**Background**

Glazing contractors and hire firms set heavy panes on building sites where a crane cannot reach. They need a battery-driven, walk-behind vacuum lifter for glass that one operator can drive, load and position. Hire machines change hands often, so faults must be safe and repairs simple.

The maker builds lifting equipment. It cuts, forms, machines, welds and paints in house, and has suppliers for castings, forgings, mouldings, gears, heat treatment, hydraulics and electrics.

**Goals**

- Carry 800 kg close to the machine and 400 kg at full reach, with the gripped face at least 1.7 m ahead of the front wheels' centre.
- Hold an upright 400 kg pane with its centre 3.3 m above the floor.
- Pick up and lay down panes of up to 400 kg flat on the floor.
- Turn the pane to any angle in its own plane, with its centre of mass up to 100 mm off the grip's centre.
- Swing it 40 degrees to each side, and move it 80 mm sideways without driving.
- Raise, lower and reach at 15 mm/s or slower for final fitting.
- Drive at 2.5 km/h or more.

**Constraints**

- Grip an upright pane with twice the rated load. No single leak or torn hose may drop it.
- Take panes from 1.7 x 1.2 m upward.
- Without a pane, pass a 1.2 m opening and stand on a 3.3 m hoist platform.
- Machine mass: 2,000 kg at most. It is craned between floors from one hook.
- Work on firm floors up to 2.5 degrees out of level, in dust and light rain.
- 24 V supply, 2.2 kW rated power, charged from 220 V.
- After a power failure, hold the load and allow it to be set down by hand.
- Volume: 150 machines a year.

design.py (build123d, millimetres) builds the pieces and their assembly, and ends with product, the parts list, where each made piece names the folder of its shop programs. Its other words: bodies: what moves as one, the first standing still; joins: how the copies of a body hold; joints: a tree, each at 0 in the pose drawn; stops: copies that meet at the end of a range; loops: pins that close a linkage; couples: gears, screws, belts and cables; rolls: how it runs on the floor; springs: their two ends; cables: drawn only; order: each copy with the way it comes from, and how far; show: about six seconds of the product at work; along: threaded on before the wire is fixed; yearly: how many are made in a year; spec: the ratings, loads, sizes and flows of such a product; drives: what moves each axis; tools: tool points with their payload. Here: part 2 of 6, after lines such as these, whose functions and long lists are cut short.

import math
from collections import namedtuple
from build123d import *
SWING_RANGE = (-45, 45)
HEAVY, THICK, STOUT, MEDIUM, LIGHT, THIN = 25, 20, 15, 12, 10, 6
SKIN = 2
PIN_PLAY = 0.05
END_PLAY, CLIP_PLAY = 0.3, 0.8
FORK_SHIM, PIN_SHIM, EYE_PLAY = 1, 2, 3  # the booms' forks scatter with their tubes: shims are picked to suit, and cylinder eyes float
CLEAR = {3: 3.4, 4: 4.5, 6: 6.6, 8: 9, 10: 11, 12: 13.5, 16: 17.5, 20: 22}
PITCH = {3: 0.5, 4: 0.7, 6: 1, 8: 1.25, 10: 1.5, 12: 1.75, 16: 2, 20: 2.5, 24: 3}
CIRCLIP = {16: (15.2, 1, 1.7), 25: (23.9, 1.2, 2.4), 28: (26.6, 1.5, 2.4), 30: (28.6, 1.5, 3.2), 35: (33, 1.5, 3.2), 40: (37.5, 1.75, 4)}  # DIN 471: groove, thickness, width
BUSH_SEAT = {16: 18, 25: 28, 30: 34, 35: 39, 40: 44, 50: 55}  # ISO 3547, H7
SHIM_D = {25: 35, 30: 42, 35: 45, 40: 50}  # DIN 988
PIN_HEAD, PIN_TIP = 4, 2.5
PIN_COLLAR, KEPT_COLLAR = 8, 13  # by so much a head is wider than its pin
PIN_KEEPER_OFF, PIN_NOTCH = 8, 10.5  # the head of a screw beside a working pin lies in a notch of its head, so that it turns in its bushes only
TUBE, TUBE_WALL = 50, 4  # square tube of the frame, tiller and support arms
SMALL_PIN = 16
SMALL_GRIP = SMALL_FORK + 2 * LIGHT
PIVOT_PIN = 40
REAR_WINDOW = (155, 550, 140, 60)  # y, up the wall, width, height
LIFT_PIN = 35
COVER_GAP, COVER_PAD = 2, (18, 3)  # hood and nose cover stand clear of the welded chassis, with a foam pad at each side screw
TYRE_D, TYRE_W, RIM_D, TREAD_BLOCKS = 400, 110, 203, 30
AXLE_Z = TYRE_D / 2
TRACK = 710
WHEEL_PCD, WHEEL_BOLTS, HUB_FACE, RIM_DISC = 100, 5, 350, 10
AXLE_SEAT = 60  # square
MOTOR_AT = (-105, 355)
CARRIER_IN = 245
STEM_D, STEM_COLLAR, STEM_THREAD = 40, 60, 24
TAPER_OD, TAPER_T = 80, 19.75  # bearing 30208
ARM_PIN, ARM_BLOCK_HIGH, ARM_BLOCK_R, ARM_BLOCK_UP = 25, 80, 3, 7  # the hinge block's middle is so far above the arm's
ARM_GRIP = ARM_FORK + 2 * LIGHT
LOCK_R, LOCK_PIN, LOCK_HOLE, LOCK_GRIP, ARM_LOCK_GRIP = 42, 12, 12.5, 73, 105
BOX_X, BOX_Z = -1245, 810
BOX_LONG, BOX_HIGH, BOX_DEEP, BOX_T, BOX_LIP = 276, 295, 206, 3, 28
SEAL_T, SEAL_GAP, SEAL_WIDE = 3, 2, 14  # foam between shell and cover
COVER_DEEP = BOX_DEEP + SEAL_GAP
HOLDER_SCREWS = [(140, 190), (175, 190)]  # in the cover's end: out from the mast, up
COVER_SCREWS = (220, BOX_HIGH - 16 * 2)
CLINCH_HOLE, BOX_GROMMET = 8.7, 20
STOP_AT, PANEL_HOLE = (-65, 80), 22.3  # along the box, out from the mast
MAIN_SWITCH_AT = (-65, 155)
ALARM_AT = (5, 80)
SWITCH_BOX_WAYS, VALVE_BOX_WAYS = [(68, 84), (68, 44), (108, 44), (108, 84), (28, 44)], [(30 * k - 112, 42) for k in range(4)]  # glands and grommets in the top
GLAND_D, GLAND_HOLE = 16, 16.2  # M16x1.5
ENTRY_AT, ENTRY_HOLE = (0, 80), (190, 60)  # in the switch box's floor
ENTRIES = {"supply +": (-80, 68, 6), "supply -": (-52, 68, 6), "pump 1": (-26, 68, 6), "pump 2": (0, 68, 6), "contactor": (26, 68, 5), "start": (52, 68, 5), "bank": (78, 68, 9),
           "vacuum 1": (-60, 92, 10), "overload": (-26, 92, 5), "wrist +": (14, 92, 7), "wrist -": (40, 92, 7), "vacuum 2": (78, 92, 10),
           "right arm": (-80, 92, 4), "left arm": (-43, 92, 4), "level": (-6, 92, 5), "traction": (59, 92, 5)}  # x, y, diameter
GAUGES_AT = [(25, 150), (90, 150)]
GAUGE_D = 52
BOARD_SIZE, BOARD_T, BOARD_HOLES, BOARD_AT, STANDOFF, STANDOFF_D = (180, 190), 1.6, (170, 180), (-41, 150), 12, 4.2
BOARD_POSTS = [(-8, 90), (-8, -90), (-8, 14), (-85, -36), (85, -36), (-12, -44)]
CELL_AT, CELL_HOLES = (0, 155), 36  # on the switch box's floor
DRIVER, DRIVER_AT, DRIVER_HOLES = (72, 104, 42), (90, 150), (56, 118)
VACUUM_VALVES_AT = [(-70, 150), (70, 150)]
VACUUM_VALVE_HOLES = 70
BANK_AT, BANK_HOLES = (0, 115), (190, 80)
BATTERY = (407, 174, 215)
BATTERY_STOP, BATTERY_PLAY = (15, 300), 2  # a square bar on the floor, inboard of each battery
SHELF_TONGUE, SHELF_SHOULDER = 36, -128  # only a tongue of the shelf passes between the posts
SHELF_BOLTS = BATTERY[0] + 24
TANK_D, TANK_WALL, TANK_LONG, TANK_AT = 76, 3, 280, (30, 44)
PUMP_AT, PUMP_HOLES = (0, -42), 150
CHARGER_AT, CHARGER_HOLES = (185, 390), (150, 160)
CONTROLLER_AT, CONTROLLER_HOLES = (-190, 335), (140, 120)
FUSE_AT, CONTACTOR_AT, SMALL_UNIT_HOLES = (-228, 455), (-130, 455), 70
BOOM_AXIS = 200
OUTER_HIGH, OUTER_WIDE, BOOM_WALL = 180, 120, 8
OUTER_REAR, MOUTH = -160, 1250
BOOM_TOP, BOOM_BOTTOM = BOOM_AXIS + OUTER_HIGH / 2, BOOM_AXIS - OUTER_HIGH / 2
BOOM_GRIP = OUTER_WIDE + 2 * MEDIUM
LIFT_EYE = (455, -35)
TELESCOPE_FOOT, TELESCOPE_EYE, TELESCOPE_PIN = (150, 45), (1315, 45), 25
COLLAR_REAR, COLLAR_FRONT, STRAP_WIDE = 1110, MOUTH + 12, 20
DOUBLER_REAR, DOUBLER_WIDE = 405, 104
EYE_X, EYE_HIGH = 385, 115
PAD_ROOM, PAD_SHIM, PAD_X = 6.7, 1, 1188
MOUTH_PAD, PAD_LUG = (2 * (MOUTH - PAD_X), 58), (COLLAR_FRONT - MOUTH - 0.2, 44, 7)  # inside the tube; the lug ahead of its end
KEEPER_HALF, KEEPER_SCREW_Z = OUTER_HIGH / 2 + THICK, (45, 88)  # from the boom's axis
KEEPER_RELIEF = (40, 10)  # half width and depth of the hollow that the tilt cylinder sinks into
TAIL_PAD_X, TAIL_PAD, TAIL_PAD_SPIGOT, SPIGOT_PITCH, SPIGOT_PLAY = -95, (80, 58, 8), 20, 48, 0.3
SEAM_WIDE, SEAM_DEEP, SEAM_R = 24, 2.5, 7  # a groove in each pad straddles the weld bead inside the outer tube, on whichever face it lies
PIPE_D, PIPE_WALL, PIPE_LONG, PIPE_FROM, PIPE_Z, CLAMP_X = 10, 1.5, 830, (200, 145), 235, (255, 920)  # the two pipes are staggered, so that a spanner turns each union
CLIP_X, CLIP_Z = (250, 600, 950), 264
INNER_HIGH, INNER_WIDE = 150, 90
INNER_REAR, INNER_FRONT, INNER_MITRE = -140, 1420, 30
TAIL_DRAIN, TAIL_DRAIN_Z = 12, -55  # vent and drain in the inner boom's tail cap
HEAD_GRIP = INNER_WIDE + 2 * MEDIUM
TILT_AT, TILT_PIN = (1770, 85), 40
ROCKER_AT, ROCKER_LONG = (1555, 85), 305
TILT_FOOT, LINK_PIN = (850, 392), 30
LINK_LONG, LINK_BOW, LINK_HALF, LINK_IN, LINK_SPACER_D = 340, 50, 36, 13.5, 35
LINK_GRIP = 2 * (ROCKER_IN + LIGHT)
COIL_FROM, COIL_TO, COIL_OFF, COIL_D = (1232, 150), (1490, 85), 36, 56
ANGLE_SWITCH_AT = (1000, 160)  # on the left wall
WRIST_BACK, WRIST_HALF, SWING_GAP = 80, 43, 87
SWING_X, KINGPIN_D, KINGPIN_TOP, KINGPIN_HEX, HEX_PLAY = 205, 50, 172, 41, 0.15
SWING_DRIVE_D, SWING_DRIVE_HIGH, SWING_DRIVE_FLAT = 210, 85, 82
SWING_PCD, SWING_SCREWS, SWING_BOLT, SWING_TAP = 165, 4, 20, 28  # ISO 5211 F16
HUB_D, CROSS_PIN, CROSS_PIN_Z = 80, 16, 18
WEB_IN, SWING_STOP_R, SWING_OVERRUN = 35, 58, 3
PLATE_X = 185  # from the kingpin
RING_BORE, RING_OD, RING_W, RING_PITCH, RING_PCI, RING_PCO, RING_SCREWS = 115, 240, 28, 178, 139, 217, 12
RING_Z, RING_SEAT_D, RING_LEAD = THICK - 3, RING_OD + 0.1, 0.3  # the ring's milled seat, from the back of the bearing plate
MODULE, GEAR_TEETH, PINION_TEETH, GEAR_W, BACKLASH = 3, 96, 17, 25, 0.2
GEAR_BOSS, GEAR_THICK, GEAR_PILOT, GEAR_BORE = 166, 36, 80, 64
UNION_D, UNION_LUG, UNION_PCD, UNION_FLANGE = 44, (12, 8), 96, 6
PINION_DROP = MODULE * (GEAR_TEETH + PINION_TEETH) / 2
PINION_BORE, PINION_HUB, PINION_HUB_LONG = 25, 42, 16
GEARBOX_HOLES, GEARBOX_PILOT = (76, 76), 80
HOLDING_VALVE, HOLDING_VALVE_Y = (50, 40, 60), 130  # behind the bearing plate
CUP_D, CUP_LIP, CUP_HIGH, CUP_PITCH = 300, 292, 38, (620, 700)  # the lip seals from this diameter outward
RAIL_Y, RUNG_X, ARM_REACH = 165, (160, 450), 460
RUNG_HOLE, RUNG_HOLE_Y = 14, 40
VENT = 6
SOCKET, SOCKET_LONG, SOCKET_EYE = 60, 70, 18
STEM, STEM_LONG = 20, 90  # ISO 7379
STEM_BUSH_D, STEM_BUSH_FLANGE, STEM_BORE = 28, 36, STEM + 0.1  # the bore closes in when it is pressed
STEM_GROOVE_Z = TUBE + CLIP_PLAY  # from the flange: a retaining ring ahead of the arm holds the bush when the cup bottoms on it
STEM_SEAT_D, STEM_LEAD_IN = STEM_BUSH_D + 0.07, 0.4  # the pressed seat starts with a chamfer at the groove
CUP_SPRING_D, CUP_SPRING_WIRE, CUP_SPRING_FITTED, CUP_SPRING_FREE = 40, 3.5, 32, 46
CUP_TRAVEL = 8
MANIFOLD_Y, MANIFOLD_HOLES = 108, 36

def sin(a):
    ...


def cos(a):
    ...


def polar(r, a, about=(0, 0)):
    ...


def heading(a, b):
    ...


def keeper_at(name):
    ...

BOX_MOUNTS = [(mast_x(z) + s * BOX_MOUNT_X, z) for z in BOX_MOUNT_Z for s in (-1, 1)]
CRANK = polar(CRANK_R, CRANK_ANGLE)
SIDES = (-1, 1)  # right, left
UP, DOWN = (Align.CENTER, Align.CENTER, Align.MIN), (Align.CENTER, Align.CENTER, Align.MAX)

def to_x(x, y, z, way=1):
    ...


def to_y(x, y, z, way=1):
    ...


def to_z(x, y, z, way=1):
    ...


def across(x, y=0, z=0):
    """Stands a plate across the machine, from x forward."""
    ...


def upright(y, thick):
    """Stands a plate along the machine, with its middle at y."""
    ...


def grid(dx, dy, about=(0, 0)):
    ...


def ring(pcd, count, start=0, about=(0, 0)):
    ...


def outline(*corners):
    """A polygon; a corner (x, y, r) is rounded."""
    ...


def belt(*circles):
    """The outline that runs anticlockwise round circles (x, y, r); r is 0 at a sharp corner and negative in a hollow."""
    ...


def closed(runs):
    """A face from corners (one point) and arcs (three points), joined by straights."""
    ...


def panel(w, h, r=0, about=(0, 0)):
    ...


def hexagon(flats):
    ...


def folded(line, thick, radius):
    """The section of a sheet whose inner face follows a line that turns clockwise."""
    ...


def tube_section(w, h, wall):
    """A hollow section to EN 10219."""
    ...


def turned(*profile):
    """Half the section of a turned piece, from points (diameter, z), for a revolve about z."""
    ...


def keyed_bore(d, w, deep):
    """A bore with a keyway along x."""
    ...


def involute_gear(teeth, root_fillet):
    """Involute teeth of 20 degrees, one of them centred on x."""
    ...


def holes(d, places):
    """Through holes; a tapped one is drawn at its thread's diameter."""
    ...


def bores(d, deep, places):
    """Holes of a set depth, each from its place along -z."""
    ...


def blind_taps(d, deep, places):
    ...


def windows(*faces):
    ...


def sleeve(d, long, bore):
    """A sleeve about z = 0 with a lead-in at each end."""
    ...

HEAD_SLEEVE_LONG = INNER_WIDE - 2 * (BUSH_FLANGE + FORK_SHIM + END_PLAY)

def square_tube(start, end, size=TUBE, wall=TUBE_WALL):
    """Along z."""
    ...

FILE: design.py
# Boxes: x along the box, y out from the mast, z up from its underside

BOX_LINE = [(BOX_DEEP - BOX_T, BOX_LIP), (BOX_DEEP - BOX_T, BOX_T), (BOX_T, BOX_T), (BOX_T, BOX_HIGH - BOX_T), (BOX_DEEP - BOX_T, BOX_HIGH - BOX_T), (BOX_DEEP - BOX_T, BOX_HIGH - BOX_LIP)]
COVER_LINE = [(-BOX_LONG / 2, 0), (-BOX_LONG / 2, COVER_DEEP), (BOX_LONG / 2, COVER_DEEP), (BOX_LONG / 2, 0)]
COVER_HOLES = grid(*COVER_SCREWS, (0, BOX_HIGH / 2))
BOARD_SCREWS = grid(*BOARD_HOLES) + BOARD_POSTS


def box_shell(side, back, bottom, top):
    """back, bottom, top: cut-outs (x, across, width, height) in these walls; round ones have no height."""
    back = back + [(side * (x - BOX_X), z - BOX_Z, CLEAR[8], 0) for x, z in BOX_MOUNTS]
    walls = [(to_y(0, BOX_T, 0, -1), back), (Pos(), bottom), (Pos(0, 0, BOX_HIGH - BOX_T), top), (to_y(0, BOX_DEEP, 0, -1), [(x, z, CLINCH_HOLE, 0) for x, z in COVER_HOLES])]
    with BuildPart() as sheet:
        extrude(Plane.YZ * folded(BOX_LINE, BOX_T, BOX_T), amount=BOX_LONG / 2 - SEAL_GAP, both=True)
        for wall, cuts in walls:
            for x, y, w, h in cuts:
                extrude(wall * (panel(w, h, 10, (x, y)) if h else Pos(x, y) * Face(Wire.make_circle(w / 2))), amount=BOX_T, mode=Mode.SUBTRACT)
    return sheet.part


def make_switch_box():
    valves = [(*p, CLEAR[6], 0) for at in VACUUM_VALVES_AT for p in grid(VACUUM_VALVE_HOLES, 0, at)]
    cell = [(*p, CLEAR[4], 0) for p in grid(0, CELL_HOLES, CELL_AT)]
    top = [(*p, d, 0) for d, places in ((PANEL_HOLE, (STOP_AT, MAIN_SWITCH_AT, ALARM_AT)), (GAUGE_D + 0.5, GAUGES_AT), (GLAND_HOLE, SWITCH_BOX_WAYS)) for p in places]
    back = [(*p, STANDOFF_D, 0) for p in [(BOARD_AT[0] + x, BOARD_AT[1] - y) for x, y in BOARD_SCREWS] + grid(*DRIVER_HOLES, DRIVER_AT)]
    return box_shell(-1, back, valves + cell + [(*ENTRY_AT, *ENTRY_HOLE)], top)


def make_valve_box():
    return box_shell(1, [], [(*p, CLEAR[8], 0) for p in grid(*BANK_HOLES, BANK_AT)] + [(*BANK_AT, 150, 70)], [(*p, BOX_GROMMET, 0) for p in VALVE_BOX_WAYS])


def make_box_cover():
    with BuildPart() as sheet:
        extrude(folded(COVER_LINE, SKIN, SKIN), amount=BOX_HIGH)
        bores(CLEAR[6], SKIN, [to_y(x, COVER_DEEP + SKIN, z) for x, z in COVER_HOLES])
        bores(CLINCH_HOLE, SKIN, [to_x(-BOX_LONG / 2 - SKIN, y, z, -1) for y, z in HOLDER_SCREWS])  # for a holder
    return sheet.part


def make_relay_board():
    with BuildPart() as board:
        extrude(panel(*BOARD_SIZE), amount=BOARD_T)
        holes(3.2, BOARD_SCREWS)
    return board.part


# Battery shelves with the vacuum reservoirs

WALL_UNIT_HOLES = grid(*CHARGER_HOLES, CHARGER_AT) + grid(*CONTROLLER_HOLES, CONTROLLER_AT) + grid(SMALL_UNIT_HOLES, 0, CONTACTOR_AT) + grid(SMALL_UNIT_HOLES, 0, FUSE_AT)
TERMINALS_AT = grid(0, 100, (40 - BATTERY[0] / 2, 0))


def make_battery_shelf():
    end, side, tongue = SHELF_BOLTS / 2 + 13, BATTERY[1] / 2 + 3, SHELF_TONGUE / 2
    half = [(end, side, 10), (SHELF_SHOULDER, side, 4), (SHELF_SHOULDER, tongue, 20), (-end, tongue, 10)]
    with BuildPart() as plate:
        extrude(outline(*half, *[(x, -y, r) for x, y, r in half[::-1]]), amount=LIGHT)
        holes(CLEAR[10], grid(SHELF_BOLTS, 0))
        holes(6, grid(PUMP_HOLES, 0, PUMP_AT))
    return plate.part


def square_bar(size, long):
    with BuildPart() as bar:
        Box(size, size, long)
    return bar.part


def make_battery_stop():
    return square_bar(*BATTERY_STOP)


def make_reservoir_tube():
    with BuildPart() as tube:
        Cylinder(TANK_D / 2, TANK_LONG)
        Hole(TANK_D / 2 - TANK_WALL)
    return tube.part


TANK_FOOT = TANK_D / 2 + 6


def make_reservoir_end():
    with BuildPart() as plate:
        extrude(outline((-TANK_FOOT, -TANK_FOOT), (TANK_FOOT, -TANK_FOOT), (TANK_FOOT, TANK_FOOT, TANK_FOOT), (-TANK_FOOT, TANK_FOOT, TANK_FOOT)), amount=LIGHT)
        holes(12, [(0, 0)])
    return plate.part


# Outer boom

def round_boom(x, high, wide, out=0):
    """A place on each of a boom's four faces, z outward and x along the boom: bottom, top, right, left."""
    return [to_z(x, 0, BOOM_AXIS + s * (high / 2 + out), s) for s in SIDES] + [to_y(x, s * (wide / 2 + out), BOOM_AXIS, s) for s in SIDES]


KEEPER_Y = (OUTER_WIDE + MEDIUM) / 2
KEEPER_SCREWS = [(s * KEEPER_Y, z) for s in SIDES for z in KEEPER_SCREW_Z]
CLIPS = [to_y(x, OUTER_WIDE / 2, CLIP_Z) for x in CLIP_X]


def make_outer_boom():
    with BuildPart() as tube:
        extrude(across(OUTER_REAR, 0, BOOM_AXIS) * tube_section(OUTER_WIDE, OUTER_HIGH, BOOM_WALL), amount=MOUTH - OUTER_REAR)
        holes(6, [to_y(x, 0, PIPE_Z) for x in CLAMP_X])
        bores(6, BOOM_WALL, CLIPS)
        bores(6, BOOM_WALL, [to_y(x, OUTER_WIDE / 2, z) for x, z in grid(SMALL_UNIT_HOLES, 0, ANGLE_SWITCH_AT)])
    return tube.part


def make_boom_cap():
    with BuildPart() as plate:
        extrude(panel(OUTER_WIDE - BOOM_WALL, OUTER_HIGH - BOOM_WALL, 12), amount=THIN)
        holes(12, [(0, -70)])  # vent and drain
    return plate.part


def make_pivot_cheek():
    with BuildPart() as plate:
        extrude(belt((-45, -55, 70), (35, -55, 70), (*TELESCOPE_FOOT, 42), (45, BOOM_TOP - 40, 22), (OUTER_REAR + 10, BOOM_TOP - 40, 22)), amount=MEDIUM)
        holes(PIVOT_PIN, [(0, 0)])
        holes(6, [keeper_at("pivot")])
        holes(TELESCOPE_PIN, [TELESCOPE_FOOT])
    return plate.part


def make_lift_lug():
    with BuildPart() as plate:
        extrude(belt((*LIFT_EYE, 46), (LIFT_EYE[0] + 115, 165, 22), (LIFT_EYE[0] - 65, 165, 22)), amount=MEDIUM)
        holes(LIFT_PIN, [LIFT_EYE])
        holes(6, [keeper_at("lift eye")])
    return plate.part


def make_collar_side():
    top, low = BOOM_TOP + MEDIUM, BOOM_BOTTOM - 40
    with BuildPart() as plate:
        extrude(outline((COLLAR_REAR, low, 50), (COLLAR_FRONT, low, 25), (COLLAR_FRONT, top, 6), (COLLAR_REAR, top, 6)), amount=MEDIUM)
        blind_taps(6, 15, [to_x(COLLAR_FRONT, BOOM_AXIS + s * z, MEDIUM / 2) for s in SIDES for z in KEEPER_SCREW_Z])
        holes(10, [COIL_FROM])
    return plate.part


def make_collar_top():
    with BuildPart() as plate:
        extrude(panel(COLLAR_FRONT - COLLAR_REAR, OUTER_WIDE, 0, ((COLLAR_FRONT + COLLAR_REAR) / 2, 0)), amount=MEDIUM)
    return plate.part


def make_collar_strap():
    with BuildPart() as plate:
        extrude(panel(STRAP_WIDE, OUTER_WIDE), amount=THICK)
    return plate.part


def make_pad_plate():
    with BuildPart() as plate:
        extrude(panel(MOUTH_PAD[0] - 2 * STRAP_WIDE - 6, DOUBLER_WIDE, 6), amount=MEDIUM)
    return plate.part


def make_boom_doubler():  # backs the top wall where the tail pad runs
    half = DOUBLER_WIDE / 2
    with BuildPart() as plate:
        extrude(outline((DOUBLER_REAR, -half, 30), (COLLAR_REAR, -half), (COLLAR_REAR, half), (DOUBLER_REAR, half, 30)), amount=LIGHT)
    return plate.part


def make_pad_keeper():
    """Half of a frame round the inner boom. Its notches guide the mouth pads, and its back traps their lugs."""
    side, top, pad, split = INNER_WIDE / 2 + 2, INNER_HIGH / 2 + 2, MOUTH_PAD[1] / 2 + 0.3, 0.5
    wide, high = (size / 2 - BOOM_WALL + 0.5 for size in (OUTER_WIDE, OUTER_HIGH))
    half = [(pad, high), (pad, top), (side, top, 10), (side, pad), (wide, pad), (wide, split), (BOOM_GRIP / 2 + 4, split), (BOOM_GRIP / 2 + 4, KEEPER_HALF, 15),
            (sum(KEEPER_RELIEF), KEEPER_HALF, 10), (KEEPER_RELIEF[0], KEEPER_HALF - KEEPER_RELIEF[1], 10)]
    with BuildPart() as plate:
        extrude(outline(*half, *[(-y, *rest) for y, *rest in half[::-1]]), amount=MEDIUM)
        holes(CLEAR[6], KEEPER_SCREWS)
    return plate.part


def make_lifting_eye():
    half = OUTER_WIDE / 2 - 8
    with BuildPart() as plate:
        extrude(outline((-half, 0), (half, 0), (half, EYE_HIGH, 30), (-half, EYE_HIGH, 30)), amount=THICK)
        holes(44, [(0, EYE_HIGH - 50)])
    return plate.part


def make_boom_pipe():
    with BuildPart() as pipe:
        Cylinder(PIPE_D / 2, PIPE_LONG, align=UP)
        Hole(PIPE_D / 2 - PIPE_WALL)
    return pipe.part


# The pads are greased. Each lies on shims, 0 to 2 mm, that take up the tubes' scatter and wear; the mouth pads draw out with the boom in place.

PAD_T, PAD_NOSE = PAD_ROOM - PAD_SHIM, COLLAR_FRONT - MOUTH + 8


def make_mouth_pad():  # from the end of the tube's inner face
    (long, wide), (lug_long, lug_wide, lug_high) = MOUTH_PAD, PAD_LUG
    with BuildPart() as pad:
        extrude(Pos(0, 0, -PAD_ROOM) * panel(long + PAD_NOSE, wide, 3, ((PAD_NOSE - long) / 2, 0)), amount=PAD_T)
        block(lug_long, lug_wide, lug_high + PAD_SHIM, Pos(lug_long / 2, 0, -PAD_SHIM), 2)
        extrude(Pos(0, 0, -PAD_SHIM) * panel(2 * long, SEAM_WIDE, SEAM_R, (-long, 0)), amount=-SEAM_DEEP, mode=Mode.SUBTRACT)
    return pad.part


def make_mouth_shim():
    (long, wide), (lug_long, lug_wide, _) = MOUTH_PAD, PAD_LUG
    with BuildPart() as shim:
        extrude(panel(long + PAD_NOSE, wide, 3, ((PAD_NOSE - long) / 2, 0)), amount=PAD_SHIM)
        windows(panel(lug_long + 0.6, lug_wide + 0.6, 2, (lug_long / 2, 0)))
        windows(panel(2 * long, SEAM_WIDE, 0, (-long, 0)))
    return shim.part


def make_tail_pad():
    with BuildPart() as pad:
        extrude(panel(*TAIL_PAD), amount=PAD_T)
        extrude(Pos(0, 0, PAD_T) * panel(TAIL_PAD[0], SEAM_WIDE), amount=-SEAM_DEEP, mode=Mode.SUBTRACT)
        with Locations(*grid(SPIGOT_PITCH, 0)):
            Cylinder((TAIL_PAD_SPIGOT - SPIGOT_PLAY) / 2, BOOM_WALL, align=DOWN)
    return pad.part


def make_tail_shim():
    with BuildPart() as shim:
        extrude(panel(*TAIL_PAD), amount=PAD_SHIM)
        holes(TAIL_PAD_SPIGOT + 0.5, grid(SPIGOT_PITCH, 0))
    return shim.part


# Inner boom and tilt linkage

def make_inner_boom():
    with BuildPart() as tube:
        extrude(across(INNER_REAR, 0, BOOM_AXIS) * tube_section(INNER_WIDE, INNER_HIGH, BOOM_WALL), amount=INNER_FRONT - INNER_REAR + INNER_HIGH)
        split(bisect_by=Plane((INNER_FRONT, 0, BOOM_AXIS), z_dir=(cos(INNER_MITRE), 0, sin(INNER_MITRE))), keep=Keep.BOTTOM)
        for s in SIDES:
            bores(TAIL_PAD_SPIGOT, BOOM_WALL, round_boom(TAIL_PAD_X + s * SPIGOT_PITCH / 2, INNER_HIGH, INNER_WIDE))
    return tube.part


def make_inner_cap():
    with BuildPart() as plate:
        extrude(panel(INNER_WIDE - BOOM_WALL, round((INNER_HIGH - BOOM_WALL) / cos(INNER_MITRE)), 12), amount=THIN)
    return plate.part


def make_inner_tail_cap():  # carries the tail pads' thrust from wall to wall
    with BuildPart() as plate:
        extrude(panel(INNER_WIDE - BOOM_WALL, INNER_HIGH - BOOM_WALL, 12), amount=THIN)
        holes(TAIL_DRAIN, [(0, TAIL_DRAIN_Z)])
    return plate.part


def make_head_plate():
    arm, neck = 37, 1345
    with BuildPart() as plate:
        extrude(belt((*TELESCOPE_EYE, 32), (*TILT_AT, 50), (neck - 30, TILT_FOOT[1] + arm - 30, 30), (*TILT_FOOT, arm), (neck - 20, TILT_FOOT[1] - arm - 20, -20), (neck - 40, 240, -40), (TELESCOPE_EYE[0] - 12, 150, 20)), amount=MEDIUM)
        holes(TILT_PIN, [TILT_AT])
        holes(LINK_PIN, [ROCKER_AT, TILT_FOOT])
        holes(6, [keeper_at(name) for name in ("tilt foot", "rocker", "tilt")])
        holes(TELESCOPE_PIN, [TELESCOPE_EYE])
        holes(10, [COIL_TO])
    return plate.part


ROCKER_SLEEVE_D = 50


def make_rocker_plate():
    with BuildPart() as plate:
        extrude(belt((0, 0, 38), (ROCKER_LONG, 0, 30)), amount=LIGHT)
        holes(ROCKER_SLEEVE_D + 0.2, [(0, 0)])
        holes(LINK_PIN, [(ROCKER_LONG, 0)])
        holes(6, [keeper_at("rocker top")])
    return plate.part


def make_rocker_sleeve():
    return sleeve(ROCKER_SLEEVE_D, HEAD_SLEEVE_LONG, BUSH_SEAT[LINK_PIN])


def make_tilt_link():
    r = (LINK_LONG**2 / 4 + LINK_BOW**2) / (2 * LINK_BOW)
    centre, spread = (LINK_LONG / 2, LINK_BOW - r), math.degrees(math.asin(LINK_LONG / 2 / r))
    with BuildPart() as plate:
        with BuildSketch():
            SlotArc(CenterArc(centre, r, 90 - spread, 2 * spread, mode=Mode.PRIVATE), 2 * LINK_HALF)
        extrude(amount=STOUT)
        holes(BUSH_SEAT[LINK_PIN], [(0, 0), (LINK_LONG, 0)])
    return plate.part


def make_link_spacer():
    with BuildPart() as bar:
        Cylinder(LINK_SPACER_D / 2, 2 * LINK_IN)
    return bar.part


# Wrist and knuckle

WRIST_SLEEVE_D = 60
LUG_OUT = SWING_GAP + HEAVY
SWING_HOLES = ring(SWING_PCD, SWING_SCREWS, 45)


def make_wrist_cheek():
    with BuildPart() as plate:
        extrude(belt((10, 15 - LUG_OUT, 15), (WRIST_BACK, -LUG_OUT, 0), (WRIST_BACK, LUG_OUT, 0), (*CRANK, 33), (0, 0, 44)), amount=LIGHT)
        holes(WRIST_SLEEVE_D + 0.2, [(0, 0)])
        holes(LINK_PIN, [CRANK])
        holes(6, [keeper_at("crank")])
    return plate.part


def make_wrist_sleeve():
    return sleeve(WRIST_SLEEVE_D, HEAD_SLEEVE_LONG, BUSH_SEAT[TILT_PIN])


def make_wrist_back():
    with BuildPart() as plate:
        extrude(panel(2 * WRIST_HALF, 2 * SWING_GAP), amount=HEAVY)
    return plate.part


def make_lower_swing_lug():
    with BuildPart() as plate:
        extrude(belt((WRIST_BACK, -WRIST_HALF, 0), (SWING_X, 0, WRIST_HALF), (WRIST_BACK, WRIST_HALF, 0)), amount=HEAVY)
        holes(BUSH_SEAT[KINGPIN_D], [(SWING_X, 0)])
    return plate.part


def make_upper_swing_lug():
    with BuildPart() as plate:
        extrude(belt((WRIST_BACK + THIN, -WRIST_HALF, 0), (SWING_X, 0, SWING_DRIVE_D / 2), (WRIST_BACK + THIN, WRIST_HALF, 0)), amount=HEAVY)
        holes(BUSH_SEAT[KINGPIN_D], [(SWING_X, 0)])
        holes(CLEAR[SWING_BOLT], [(SWING_X + x, y) for x, y in SWING_HOLES])
    return plate.part


def make_swing_stop():
    with BuildPart() as plate:
        extrude(outline((WRIST_BACK + HEAVY, -SWING_GAP), (SWING_X - SWING_STOP_R, -SWING_GAP), (SWING_X - SWING_STOP_R, SWING_GAP), (WRIST_BACK + HEAVY, SWING_GAP)), amount=THICK)
    return plate.part


HUB_LONG = 2 * SWING_GAP - (BUSH_SEAT[KINGPIN_D] - KINGPIN_D) - 2 * END_PLAY
HEX_FROM, HUB_RELIEF = LUG_OUT + 2, 32
CROSS_HOLES = [to_y(0, 0, s * CROSS_PIN_Z) for s in SIDES]


def make_kingpin():
    d = KINGPIN_D - PIN_PLAY
    with BuildPart() as pin:
        revolve(turned((0, -LUG_OUT - 3), (d - 4, -LUG_OUT - 3), (d, -LUG_OUT - 1), (d, KINGPIN_TOP - 3), (d - 6, KINGPIN_TOP), (0, KINGPIN_TOP)), axis=Axis.Z)
        holes(CROSS_PIN, CROSS_HOLES)
        extrude(Pos(0, 0, HEX_FROM) * Face(Wire.make_circle(KINGPIN_D), [hexagon(KINGPIN_HEX - HEX_PLAY).outer_wire()]), amount=KINGPIN_TOP - HEX_FROM, mode=Mode.SUBTRACT)
    return pin.part


def make_knuckle_hub():
    with BuildPart() as hub:
        add(sleeve(HUB_D, HUB_LONG, KINGPIN_D))
        bores(KINGPIN_D + 1, HUB_RELIEF, [to_z(0, 0, -HUB_LONG / 2, -1)])  # so that one set-up bores the whole seat
        holes(CROSS_PIN, CROSS_HOLES)
    return hub.part


def make_knuckle_web():
    turn = 180 - SWING_RANGE[1] - SWING_OVERRUN
    root, heel = (polar(THICK / 2, turn - 90, polar(r, turn)) for r in (SWING_STOP_R - 6, SWING_STOP_R + 20))  # lies flat on the swing stop just past each end
    flank = [heel, (PLATE_X - 15, 80), (PLATE_X, 80)]
    with BuildPart() as plate:
        extrude(closed([[root, (-math.hypot(*root), 0), (root[0], -root[1])], *[[(x, -y)] for x, y in flank], *[[p] for p in flank[::-1]]]), amount=STOUT)
        holes(HUB_D + 0.2, [(0, 0)])
    return plate.part


RECESS_D, RECESS_DEEP = RING_PITCH + 14, 2  # below the ring's seat
PLATE_R, PLATE_CORNER = MODULE * (GEAR_TEETH + 2) / 2 + 5, (GEARBOX_HOLES[0] / 2 + 3, -PINION_DROP - GEARBOX_HOLES[1] / 2 - 6, 16)
GUARD_FROM, GUARD_TO, GUARD_GAP, GUARD_SEAM, GUARD_SCREW_X = 1, RING_Z + RING_W + GEAR_THICK - 5, 0.1, 2, 30
FLANK_TURN = heading((0, 0), PLATE_CORNER) + math.degrees(math.acos((PLATE_R - PLATE_CORNER[2]) / math.hypot(*PLATE_CORNER[:2])))  # the way that the plate's left flank faces
GREASE_HOLE, GREASE_ALONG, GREASE_Z = 20, 30, (RING_Z + RING_W + 15, RING_Z + RING_W / 2)  # plugged holes in the guard's flanks: to the teeth on the right, to the ring's nipple on the left
NIPPLE_TURN = FLANK_TURN - math.degrees(math.atan2(GREASE_ALONG, PLATE_R))
RING_NIPPLE = Rot(0, 0, NIPPLE_TURN) * to_x(RING_OD / 2, 0, RING_W / 2)


def plate_outline(out=0):
    half, low, r = PLATE_CORNER
    return belt((0, 0, PLATE_R + out), (-half, low, r + out), (half, low, r + out))


def round_plate(out=0):
    """The places of the guard's screws on the bearing plate's edge."""
    r, low = PLATE_R + out, PLATE_CORNER[1] - PLATE_CORNER[2] - out
    return [to_x(s * r, 0, THICK / 2, s) for s in SIDES] + [to_y(0, r, THICK / 2)] + [to_y(s * GUARD_SCREW_X, low, THICK / 2, -1) for s in SIDES]


def grease_holes():
    """On the outside of the guard."""
    return [Rot(0, 0, 90 - s * (90 - FLANK_TURN)) * to_x(PLATE_R + GUARD_GAP + SKIN, -s * GREASE_ALONG, z) for s, z in zip(SIDES, GREASE_Z)]


def make_gear_guard():
    with BuildPart() as band:
        extrude(Pos(0, 0, GUARD_FROM) * Face(plate_outline(GUARD_GAP + SKIN).outer_wire(), [plate_outline(GUARD_GAP).outer_wire()]), amount=GUARD_TO - GUARD_FROM)
        extrude(panel(GUARD_SEAM, 2 * PLATE_R, 0, (0, PLATE_CORNER[1])), amount=GUARD_TO, mode=Mode.SUBTRACT)
        bores(CLEAR[6], 2 * SKIN, round_plate(GUARD_GAP + SKIN))
        bores(GREASE_HOLE, SKIN, grease_holes())
    return band.part


def make_guard_lid():
    with BuildPart() as sheet:
        extrude(plate_outline(SKIN / 2), amount=SKIN)
        holes(GEAR_BOSS + 4, [(0, 0)])
    return sheet.part


def make_bearing_plate():
    with BuildPart() as plate:
        extrude(plate_outline(), amount=THICK)
        blind_taps(6, 12, round_plate())
        bores(RING_SEAT_D, THICK - RING_Z, [(0, 0, THICK)])  # seats and centres the outer ring
        with Locations((0, 0, THICK)):
            Cone(RING_SEAT_D / 2, RING_SEAT_D / 2 + RING_LEAD, RING_LEAD, align=DOWN, mode=Mode.SUBTRACT)
        bores(RECESS_D, RECESS_DEEP, [(0, 0, RING_Z)])  # clears the inner ring
        windows(keyed_bore(UNION_D + 2, *UNION_LUG))  # keeps the rotary union's stator from turning
        holes(8, ring(RING_PCO, RING_SCREWS, 15))
        holes(GEARBOX_PILOT, [(0, -PINION_DROP)])
        holes(CLEAR[8], grid(*GEARBOX_HOLES, (0, -PINION_DROP)))
        holes(6, grid(0, SMALL_UNIT_HOLES, (HOLDING_VALVE_Y, 0)))
    return plate.part


GEAR_FACE = 3  # from the bearing to the teeth
GEAR_PROFILE = [(GEAR_BORE, -5), (RING_BORE - 2, -5), (RING_BORE - PIN_PLAY, -4), (RING_BORE - PIN_PLAY, 0), (GEAR_BOSS, 0), (GEAR_BOSS, GEAR_THICK), (GEAR_PILOT, GEAR_THICK), (GEAR_PILOT, GEAR_THICK + 5), (GEAR_PILOT - 2, GEAR_THICK + 6), (GEAR_BORE, GEAR_THICK + 6)]


def make_frame_gear():
    with BuildPart() as gear:
        revolve(turned(*GEAR_PROFILE), axis=Axis.Z)
        extrude(Pos(0, 0, GEAR_FACE) * Face(involute_gear(GEAR_TEETH, 0.8).outer_wire(), [Wire.make_circle(GEAR_PILOT / 2)]), amount=GEAR_W)
        holes(CLEAR[8], ring(RING_PCI, RING_SCREWS))
    return gear.part


PINION_KEY = (8, 7, 3.3)  # DIN 6885: width, height, depth in the hub


def make_pinion():
    with BuildPart() as gear:
        extrude(involute_gear(PINION_TEETH, 1.8), amount=GEAR_W)
        Cylinder(PINION_HUB / 2, PINION_HUB_LONG, align=DOWN)
        extrude(keyed_bore(PINION_BORE, PINION_KEY[0], PINION_KEY[2]), amount=2 * GEAR_W, both=True, mode=Mode.SUBTRACT)
        bores(6, PINION_HUB / 2, [to_x(PINION_HUB / 2, 0, -PINION_HUB_LONG / 2)])
    return gear.part


# Cup frame

RAIL_HALF = CUP_PITCH[0] - SOCKET / 2
RUNG_HALF = RAIL_Y - TUBE / 2


def make_centre_plate():
    with BuildPart() as plate:
        extrude(panel(2 * RUNG_X[0] + 20, 2 * RAIL_Y + 20, 15), amount=MEDIUM)
        holes(GEAR_PILOT + 0.4, [(0, 0)])
        holes(CLEAR[8], ring(RING_PCI, RING_SCREWS))
        holes(4, grid(MANIFOLD_HOLES, 2 * MANIFOLD_Y))
        holes(6, ring(UNION_PCD, 4, 45))
    return plate.part


def make_rail():
    with BuildPart() as tube:
        extrude(*square_tube(-RAIL_HALF, RAIL_HALF))
        bores(VENT, TUBE_WALL, [to_x(TUBE / 2, 0, s * (RAIL_HALF - 50)) for s in SIDES])
    return tube.part


def make_rung():
    with BuildPart() as tube:
        extrude(*square_tube(-RUNG_HALF, RUNG_HALF))
        holes(RUNG_HOLE, [to_x(0, 0, s * RUNG_HOLE_Y) for s in SIDES])  # for the hoses
    return tube.part


def make_middle_arm():
    with BuildPart() as tube:
        extrude(*square_tube(RAIL_Y + TUBE / 2, ARM_REACH))
        holes(STEM_BUSH_D, [to_y(0, 0, CUP_PITCH[1] / 2)])
    return tube.part


def make_arm_socket():
    with BuildPart() as tube:
        extrude(*square_tube(-SOCKET_LONG / 2, SOCKET_LONG / 2, SOCKET))
        holes(CLEAR[10], [to_y(0, 0, 0)])
        bores(CLEAR[8], TUBE_WALL, [to_x(SOCKET / 2, 0, 0)])
        bores(SOCKET_EYE, TUBE_WALL, [to_y(0, -SOCKET / 2, 0, -1)])  # passes the screw, which clamps the rear walls of arm and socket
    return tube.part

def make_end_arm():
    with BuildPart() as tube:
        extrude(*square_tube(-ARM_REACH, ARM_REACH))
        holes(STEM_BUSH_D, [to_y(0, 0, s * CUP_PITCH[1] / 2) for s in SIDES])
        holes(CLEAR[10], [to_y(0, 0, s * RAIL_Y) for s in SIDES])
        bores(SOCKET_EYE, TUBE_WALL, [to_y(0, -TUBE / 2, s * RAIL_Y, -1) for s in SIDES])
    return tube.part


STEM_FLANGE = STEM_LONG - TUBE - CUP_SPRING_FITTED


def make_stem_bush():
    d, bore, end = STEM_SEAT_D, STEM_BORE, TUBE + CUP_SPRING_FITTED - CUP_TRAVEL
    land, (groove, clip, *_) = STEM_BUSH_D - 0.1, CIRCLIP[STEM_BUSH_D]  # the land beyond the groove slips through the arm
    near, far = STEM_GROOVE_Z, STEM_GROOVE_Z + clip + 0.1
    with BuildPart() as bush:
        revolve(turned((bore, -STEM_FLANGE), (STEM_BUSH_FLANGE, -STEM_FLANGE), (STEM_BUSH_FLANGE, 0), (d, 0), (d, TUBE), (d - 2 * STEM_LEAD_IN, near), (groove, near), (groove, far), (land, far),
                       (land, far + PIN_TIP), (d - 1, far + PIN_TIP + 2), (d - 1, end), (bore + 1, end), (bore, end - 0.5)), axis=Axis.Z)
    return bush.part


def make_cup_spring():
    with BuildPart() as spring:
        Cylinder(CUP_SPRING_D / 2, CUP_SPRING_FITTED, align=UP)
        Hole(CUP_SPRING_D / 2 - CUP_SPRING_WIRE)
    return spring.part


# Pins: the head bears at z = 0, and a retaining ring in a DIN 471 groove holds the other end

def pin(size, grip, collar=PIN_COLLAR):
    d, (groove, clip, *_) = size - PIN_PLAY, CIRCLIP[size]
    near, far = -grip - CLIP_PLAY, -grip - CLIP_PLAY - clip - 0.1
    with BuildPart() as part:
        revolve(turned((0, far - PIN_TIP), (d - 2, far - PIN_TIP), (d, far - PIN_TIP + 1), (d, far), (groove, far), (groove, near), (d, near), (d, 0), (size + collar, 0), (size + collar, PIN_HEAD - 1), (size + collar - 2, PIN_HEAD), (0, PIN_HEAD)), axis=Axis.Z)
    return part.part


def kept_pin(size, grip):
    with BuildPart() as part:
        add(pin(size, grip, KEPT_COLLAR))
        holes(PIN_NOTCH, [(0, size / 2 + PIN_KEEPER_OFF)])
    return part.part


def make_pivot_pin():
    return kept_pin(PIVOT_PIN, BOOM_GRIP + PIN_SHIM)


def make_lift_pin():
    return kept_pin(LIFT_PIN, BOOM_GRIP + PIN_SHIM)


def make_telescope_foot_pin():
    return pin(TELESCOPE_PIN, BOOM_GRIP + PIN_SHIM)


def make_telescope_rod_pin():
    return pin(TELESCOPE_PIN, HEAD_GRIP + PIN_SHIM)


def make_head_pin():
    return kept_pin(LINK_PIN, HEAD_GRIP + PIN_SHIM)


def make_tilt_pin():
    return kept_pin(TILT_PIN, HEAD_GRIP + PIN_SHIM)


def make_link_pin():
    return kept_pin(LINK_PIN, LINK_GRIP)


def make_hinge_pin():
    return pin(SMALL_PIN, SMALL_GRIP)


def make_arm_pin():
    return pin(ARM_PIN, ARM_GRIP)


# Standard parts: a screw's head bears at z = 0; nuts and washers stand on it

SOCKET_HEAD = {3: (5.5, 2.5), 4: (7, 3), 6: (10, 5), 8: (13, 6), 10: (16, 8)}  # ISO 4762: head, key
HEX_HEAD = {6: (10, 4), 8: (13, 5.3), 10: (16, 6.4), 12: (18, 7.5), 16: (24, 10), 20: (30, 12.5)}  # ISO 4017: flats, height
LOCK_NUT = {10: (16, 8.4, 11.4), 24: (36, 21.5, 28.7)}  # ISO 7040: flats, hexagon, height
LARGE_WASHER, LARGE_WASHER_T = 50, 3  # ISO 7093 M16


def rod(d, long, place):
    """Adds a round bar from a place along its z."""
    with Locations(place):
        Cylinder(d / 2, long, align=UP)


def block(w, h, long, place, r=0):
    """Adds a block from a place along its z."""
    extrude(place * panel(w, h, r), amount=long)


def round_screw(d, long, head, high, key, dome):
    with BuildPart() as screw:
        revolve(turned((0, -long), (d - 1, -long), (d, 0.5 - long), (d, 0), (head, 0), (head, high, dome), (0, high)), axis=Axis.Z)
        extrude(Pos(0, 0, high) * hexagon(key), amount=-0.55 * high, mode=Mode.SUBTRACT)
    return screw.part


def socket_screw(d, long):
    return round_screw(d, long, SOCKET_HEAD[d][0], d, SOCKET_HEAD[d][1], 0.1 * d)


def button_screw(long):  # ISO 7380 M6
    return round_screw(6, long, 10.5, 3.3, 4, 2.8)


def hex_bolt(d, long):
    with BuildPart() as bolt:
        revolve(turned((0, -long), (d - 1.2, -long), (d, 0.6 - long), (d, 0), (0, 0)), axis=Axis.Z)
        extrude(hexagon(HEX_HEAD[d][0]), amount=HEX_HEAD[d][1])
    return bolt.part


def shoulder_screw(d, long, thread, reach, neck, head, high, key):  # ISO 7379; the shoulder seats at z = 0
    root = thread - 1.4 * PITCH[thread]
    with BuildPart() as screw:
        revolve(turned((0, -reach), (thread - 1, -reach), (thread, 0.5 - reach), (thread, -neck), (root, -neck), (root, 0), (d - PIN_PLAY, 0), (d - PIN_PLAY, long), (head, long), (head, long + high, 1), (0, long + high)), axis=Axis.Z)
        extrude(Pos(0, 0, long + high) * hexagon(key), amount=-0.6 * high, mode=Mode.SUBTRACT)
    return screw.part


def lock_nut(d):
    flats, high, top = LOCK_NUT[d]
    with BuildPart() as nut:
        extrude(hexagon(flats), amount=high)
        rod(0.92 * flats, top, Pos())
        Hole(d / 2)
    return nut.part


WELD_NUT = (14, 6.5)  # DIN 929 M8: flats, height


def make_weld_nut():
    with BuildPart() as nut:
        extrude(hexagon(WELD_NUT[0]), amount=WELD_NUT[1])
        Hole(4)
    return nut.part


def washer(bore, d, thick):
    with BuildPart() as part:
        rod(d, thick, Pos())
        Hole(bore / 2)
    return part.part


def plain_pin(d, start, end):
    with BuildPart() as part:
        revolve(turned((0, start), (0.85 * d, start), (d, start + 0.1 * d), (d, end - 0.1 * d), (0.85 * d, end), (0, end)), axis=Axis.Z)
    return part.part


def make_cross_pin():  # as fitted: it is 0.4 larger when free
    with BuildPart() as part:
        add(plain_pin(CROSS_PIN, 0, HUB_D))
        Hole(0.275 * CROSS_PIN)
    return part.part


def make_set_screw():  # ISO 4026 M6x8
    with BuildPart() as screw:
        add(plain_pin(6, -8, 0))
        extrude(hexagon(3), amount=-3.5, mode=Mode.SUBTRACT)
    return screw.part


def circlip(size):
    """A spiral retaining ring, which has no ears, for a DIN 471 groove."""
    groove, thick, wide = CIRCLIP[size]
    return washer(groove, groove + 2 * wide, thick)


def shim(size, thick):  # DIN 988
    return washer(size + 0.1, SHIM_D[size], thick)


def flanged_bush(bore, long, flange):  # ISO 3547; the flange seats at z = 0
    seat = BUSH_SEAT[bore]
    wall = (seat - bore) / 2
    with BuildPart() as bush:
        revolve(turned((bore, wall - long), (seat - 0.7, wall - long), (seat, wall + 1 - long), (seat, 0), (flange, 0), (flange, wall), (bore, wall, 0.9 * wall)), axis=Axis.Z)
    return bush.part


def plain_bush(bore, long):
    seat = BUSH_SEAT[bore]
    with BuildPart() as bush:
        revolve(turned((bore + 0.8, 0), (seat - 0.7, 0), (seat, 1), (seat, long - 1), (seat - 0.7, long), (bore + 0.8, long), (bore, long - 0.4), (bore, 0.4)), axis=Axis.Z)
    return bush.part


def lock_pin(grip):
    with BuildPart() as part:
        revolve(turned((0, -grip - 12), (LOCK_PIN - 3, -grip - 12), (LOCK_PIN, -grip - 10), (LOCK_PIN, 0), (17, 0), (17, 3), (0, 3)), axis=Axis.Z)
        block(6, 11, 11, Pos(0, 0, 3), 2)
        bores(3.4, 6, [to_x(3, 0, 10.5)])
    return part.part


def make_lock_pin_ring():
    with BuildPart() as part:
        with Locations(to_y(0, 0, 25.5)):
            Torus(15, 1.1)
    return part.part


def make_tube_plug():
    inside = TUBE - 2 * TUBE_WALL
    with BuildPart() as plug:
        block(TUBE, TUBE, 5, Pos(), 2 * TUBE_WALL)
        fillet(plug.faces().sort_by(Axis.Z)[-1].edges(), 2)
        extrude(tube_section(inside, inside, TUBE_WALL / 2), amount=-17)
    return plug.part


def grommet(hole, bore, wall=TUBE_WALL):
    """For a wall whose outside is at z = 0."""
    with BuildPart() as part:
        revolve(turned((bore, 2), (hole + 4, 2, 1), (hole + 4, 0), (hole, 0), (hole, -wall), (hole + 1.4, -wall), (hole - 1, -wall - 2.5), (bore, -wall - 2.5)), axis=Axis.Z)
    return part.part


def make_window_grommet():
    """Lines a window of the rear wall, whose front is at z = 0."""
    w, h = REAR_WINDOW[2:]
    with BuildPart() as liner:
        for z, long, out in ((0, 3, 6), (-HEAVY, HEAVY, 0), (-HEAVY - 3, 3, 1)):
            block(w + 2 * out, h + 2 * out, long, Pos(0, 0, z), 20 + out)
        extrude(panel(w - 5, h - 5, 17.5), amount=2 * HEAVY, both=True, mode=Mode.SUBTRACT)
    return liner.part


GLAND_HIGH, GLAND_THREAD = 23, 7


def make_cable_gland():
    with BuildPart() as gland:
        revolve(turned((0, -GLAND_THREAD), (GLAND_D, -GLAND_THREAD), (GLAND_D, 0), (18, 0), (18, GLAND_HIGH, 3), (0, GLAND_HIGH)), axis=Axis.Z)
        for z, high in ((0, 5.5), (8, 9)):
            extrude(Pos(0, 0, z) * hexagon(19), amount=high)
        Hole(5.1)
    return gland.part


def make_gland_nut():
    with BuildPart() as nut:
        extrude(hexagon(22), amount=4)
        Hole(GLAND_D / 2)
    return nut.part


def make_entry_plate():
    """Snaps into the floor from below; a membrane grips each line."""
    w, h = ENTRY_HOLE
    with BuildPart() as plate:
        extrude(panel(w + 14, h + 14, 14, ENTRY_AT), amount=-4)
        extrude(panel(w, h, 10, ENTRY_AT), amount=BOX_T)
        loft([Pos(0, 0, BOX_T + z) * panel(w + 2 * out, h + 2 * out, 10 + out, ENTRY_AT) for z, out in ((0, 0.7), (3, -0.5))])
        for x, y, d in ENTRIES.values():
            holes(d + 0.2, [(x, y)])
    return plate.part


def make_cover_seal():  # drawn free, so 1 mm into the shell that squeezes it
    half, deep = BOX_LONG / 2, COVER_DEEP
    with BuildPart() as seal:
        extrude(outline((-half, 0), (-half, deep, SKIN), (half, deep, SKIN), (half, 0), (half - SEAL_T, 0), (half - SEAL_T, deep - SEAL_T), (SEAL_T - half, deep - SEAL_T), (SEAL_T - half, 0)), amount=BOX_HIGH)
        extrude(to_y(0, deep, BOX_HIGH / 2) * panel(BOX_LONG - 2 * SEAL_WIDE, BOX_HIGH - 2 * BOX_LIP), amount=-SEAL_T, mode=Mode.SUBTRACT)
        extrude(across(0, deep / 2, BOX_HIGH / 2) * panel(deep - 2 * SEAL_WIDE, BOX_HIGH - 2 * SEAL_WIDE), amount=half, both=True, mode=Mode.SUBTRACT)
        bores(8, SEAL_T, [to_y(x, deep, z) for x, z in COVER_HOLES])
    return seal.part


def make_cover_pad():  # drawn free, so 1 mm into the plate that squeezes it
    return washer(CLEAR[6], *COVER_PAD)


def make_cover_nut():  # self-clinching, M6
    with BuildPart() as nut:
        revolve(turned((6, -0.9), (CLINCH_HOLE, -0.9), (CLINCH_HOLE, 0), (11, 0), (11, 4), (6, 4)), axis=Axis.Z)
    return nut.part


CLIP_LOOP, CLIP_FOOT = (14.5, 7.8), 2  # the cable's axis from the screw, and the two legs


def make_cable_clip():
    with BuildPart() as clip:
        block(15, CLIP_LOOP[0] + 8, CLIP_FOOT, Pos(0, 4 - CLIP_LOOP[0] / 2, 0))
        rod(2 * CLIP_LOOP[1], 15, to_x(-7.5, -CLIP_LOOP[0], CLIP_LOOP[1] + 0.1))
        bores(10, 15, [to_x(7.5, -CLIP_LOOP[0], CLIP_LOOP[1] + 0.1)])
        holes(6.4, [(0, 0)])
    return clip.part


LUG_T, LUG_LONG = 0.8, 21.5


def make_earth_lug():
    with BuildPart() as lug:
        extrude(belt((0, 0, 6), (LUG_LONG, -2, 0), (LUG_LONG, 2, 0)), amount=LUG_T)
        rod(4.4, 10.5, to_x(LUG_LONG, 0, 2.4, -1))
        holes(6.4, [(0, 0)])
    return lug.part


# Bearings

def make_taper_outer_ring():  # 30208; its back lies on z = 0
    with BuildPart() as part:
        revolve(turned((64.7, 0), (TAPER_OD, 0, 1.5), (TAPER_OD, 16), (72.6, 16)), axis=Axis.Z)
    return part.part


def make_taper_inner_ring():  # with its rollers
    with BuildPart() as part:
        revolve(turned((STEM_D, 1.75), (50, 1.75), (50, 3), (66.1, 3), (72.3, 15.6), (58, 17), (58, TAPER_T), (STEM_D, TAPER_T, 1.5)), axis=Axis.Z)
    return part.part


RING_VEE, RING_SINK = 8, 8.6


def make_slewing_outer_ring():
    track, mid = RING_PITCH + 0.2, RING_W / 2
    with BuildPart() as part:
        revolve(turned((track, 0), (RING_OD, 0, 1.4), (RING_OD, RING_W, 1.4), (track, RING_W), (track, mid + RING_VEE), (track + 2 * RING_VEE, mid), (track, mid - RING_VEE)), axis=Axis.Z)
        holes(CLEAR[8], ring(RING_PCO, RING_SCREWS, 15))
        bores(14, RING_SINK, [(*p, RING_W) for p in ring(RING_PCO, RING_SCREWS, 15)])
        bores(6, 8, [RING_NIPPLE])
        bores(3, (RING_OD - track) / 2, [RING_NIPPLE])  # grease way
    return part.part


def make_slewing_inner_ring():
    mid = RING_W / 2
    with BuildPart() as part:
        revolve(turned((RING_BORE, 0, 1.4), (RING_PITCH, 0), (RING_PITCH, mid - RING_VEE), (RING_PITCH + 2 * RING_VEE, mid), (RING_PITCH, mid + RING_VEE), (RING_PITCH, RING_W), (RING_BORE, RING_W, 1.4)), axis=Axis.Z)
        holes(8, ring(RING_PCI, RING_SCREWS))
    return part.part


GREASE_NIPPLE_D = 6  # thread, major diameter
GREASE_NIPPLE_DEEP = 5.5  # length of the thread
GREASE_NIPPLE_AF = 7  # hexagon, across flats
GREASE_NIPPLE_BODY = 3  # height of the hexagon
GREASE_NIPPLE_ANGLE = 0  # the head's lean from the thread's axis
GREASE_NIPPLE_Z = 3  # height at which the head's axis leaves the thread's
GREASE_NIPPLE_OUT = 0  # along the head's axis to its foot
GREASE_NIPPLE_HEAD = 6.5  # diameter of the head's bead, which the coupler grips


def make_grease_nipple():  # DIN 71412 A, M6
    lean = math.radians(GREASE_NIPPLE_ANGLE)
    along = (math.sin(lean), 0, math.cos(lean))
    with BuildPart() as nipple:
        Cylinder(GREASE_NIPPLE_D / 2, GREASE_NIPPLE_DEEP, align=(Align.CENTER, Align.CENTER, Align.MAX))
        chamfer(nipple.edges().group_by(Axis.Z)[0], 0.6)
        with BuildSketch():
            RegularPolygon(GREASE_NIPPLE_AF / 2, 6, major_radius=False, rotation=30)  # a flat faces +x
        extrude(amount=GREASE_NIPPLE_BODY)
        with BuildSketch(Plane(origin=(0, 0, GREASE_NIPPLE_Z), x_dir=(along[2], 0, -along[0]), z_dir=(0, -1, 0))):  # half the head
            f = GREASE_NIPPLE_OUT
            Polygon((0, 0), (3, 0), (3, f), (2.45, f + 1.4), (2.45, f + 2.8), (GREASE_NIPPLE_HEAD / 2, f + 3.8), (GREASE_NIPPLE_HEAD / 2, f + 4.9), (1.6, f + 7.5), (0, f + 7.5), align=None)
        revolve(axis=Axis((0, 0, GREASE_NIPPLE_Z), along))
        with Locations(Plane(origin=(0, 0, GREASE_NIPPLE_Z), x_dir=(along[2], 0, -along[0]), z_dir=along).offset(GREASE_NIPPLE_OUT + 7.5)):
            Cylinder(1, 1, mode=Mode.SUBTRACT)
            with Locations((0, 0, -0.9)):
                Sphere(0.9)  # the ball that closes it
        with Locations((0, 0, -GREASE_NIPPLE_DEEP)):
            Cylinder(1.25, GREASE_NIPPLE_DEEP + GREASE_NIPPLE_Z, align=(Align.CENTER, Align.CENTER, Align.MIN), mode=Mode.SUBTRACT)
    return nipple.part


def make_guard_plug():
    with BuildPart() as plug:
        revolve(turned((0, 2), (GREASE_HOLE + 5, 2, 1), (GREASE_HOLE + 5, 0), (GREASE_HOLE, 0), (GREASE_HOLE, -SKIN), (GREASE_HOLE + 1.4, -SKIN), (GREASE_HOLE - 1, -SKIN - 2.5), (GREASE_HOLE - 4, -SKIN - 2.5), (GREASE_HOLE - 4, 0), (0, 0)), axis=Axis.Z)
    return plug.part


# Drive axle and wheels

GEARCASE_Y, MOTOR_D, MOTOR_END, BRAKE_END, AXLE_TUBE, SHAFT_D, HUB_FLANGE, HUB_PILOT = (-105, -40), 136, 70, 105, 56, 30, 15, 60


def make_transaxle():
    end, wide = HUB_FACE - HUB_FLANGE - 2, GEARCASE_Y[1] - GEARCASE_Y[0]
    with BuildPart() as case:
        extrude(upright(sum(GEARCASE_Y) / 2, wide) * belt((0, AXLE_Z, 75), (*MOTOR_AT, 70)), amount=wide)
        fillet(case.edges().filter_by(Plane.XZ), 10)
        rod(AXLE_TUBE, 2 * end, to_y(0, -end, AXLE_Z))
        rod(110, 50, to_y(0, GEARCASE_Y[1], AXLE_Z))
        rod(MOTOR_D - 20, BRAKE_END - GEARCASE_Y[1], to_y(MOTOR_AT[0], GEARCASE_Y[1], MOTOR_AT[1]))
        rod(MOTOR_D, MOTOR_END - GEARCASE_Y[1] - 5, to_y(MOTOR_AT[0], GEARCASE_Y[1] + 5, MOTOR_AT[1]))
        block(30, 80, 20, to_x(MOTOR_AT[0] - MOTOR_D / 2 + 6, 20, MOTOR_AT[1], -1), 4)  # terminals
        for s in SIDES:
            block(AXLE_SEAT, AXLE_SEAT, 2 * THICK, to_y(0, s * (CARRIER_IN - THICK / 2), AXLE_Z, s), 3)
        bores(SHAFT_D + 0.1, 190, [to_y(0, s * end, AXLE_Z, s) for s in SIDES])
        bores(44.1, 15.2, [to_y(0, s * (HUB_FACE - 29.9), AXLE_Z, s) for s in SIDES])
    return case.part


def make_half_shaft():
    with BuildPart() as shaft:
        revolve(turned((0, -200), (SHAFT_D, -200), (SHAFT_D, -45), (44, -45), (44, -30), (SHAFT_D, -30), (SHAFT_D, -HUB_FLANGE), (128, -HUB_FLANGE), (128, 0), (HUB_PILOT, 0), (HUB_PILOT, 16, 2), (44, 16), (44, 42, 8), (0, 42)), axis=Axis.Z)
        holes(12, ring(WHEEL_PCD, WHEEL_BOLTS))
    return shaft.part


TYRE_MID, RIM_HALF, RIM_LIP = TRACK / 2 - HUB_FACE, 44, 214


def make_rim():
    inner, outer, well = TYRE_MID - RIM_HALF, TYRE_MID + RIM_HALF, RIM_D - 12
    with BuildPart() as rim:
        revolve(turned((HUB_PILOT + 0.2, 0), (well - 30, 0), (well, -12), (well, inner - 5, 4), (RIM_LIP, inner - 5), (RIM_LIP, inner), (RIM_D, inner), (RIM_D, outer), (RIM_LIP, outer), (RIM_LIP, outer + 5), (well, outer + 5, 4),
                       (well - 10, RIM_DISC + 10, 12), (well - 44, RIM_DISC), (HUB_PILOT + 0.2, RIM_DISC)), axis=Axis.Z)
        holes(CLEAR[12], ring(WHEEL_PCD, WHEEL_BOLTS))
    return rim.part


def make_tyre():
    half, groove = TYRE_W / 2, 9
    side = [(RIM_D, RIM_HALF), (RIM_LIP + 2, RIM_HALF), (RIM_LIP + 40, half, 20), (TYRE_D - 70, half, 60), (TYRE_D - 4, half - 7, 16), (TYRE_D, 19), (TYRE_D - 2 * groove, 18), (TYRE_D - 2 * groove, 13), (TYRE_D, 12)]
    with BuildPart() as tyre:
        revolve(turned(*[(d, TYRE_MID + z, *r) for d, z, *r in side], *[(d, TYRE_MID - z, *r) for d, z, *r in side[::-1]]), axis=Axis.Z)
        notch = lambda turn, z, skew: Rot(0, 0, 360 * turn / TREAD_BLOCKS) * Pos(TYRE_D / 2, 0, TYRE_MID + z) * Rot(skew, 0, 0)
        with Locations(*[notch(k, s * 38, 15) for k in range(TREAD_BLOCKS) for s in SIDES]):
            Box(2 * groove + 6, 11, 43, mode=Mode.SUBTRACT)
        with Locations(*[notch(k + 0.5, 0, -20) for k in range(TREAD_BLOCKS)]):
            Box(2 * groove - 2, 8, 32, mode=Mode.SUBTRACT)
    return tyre.part
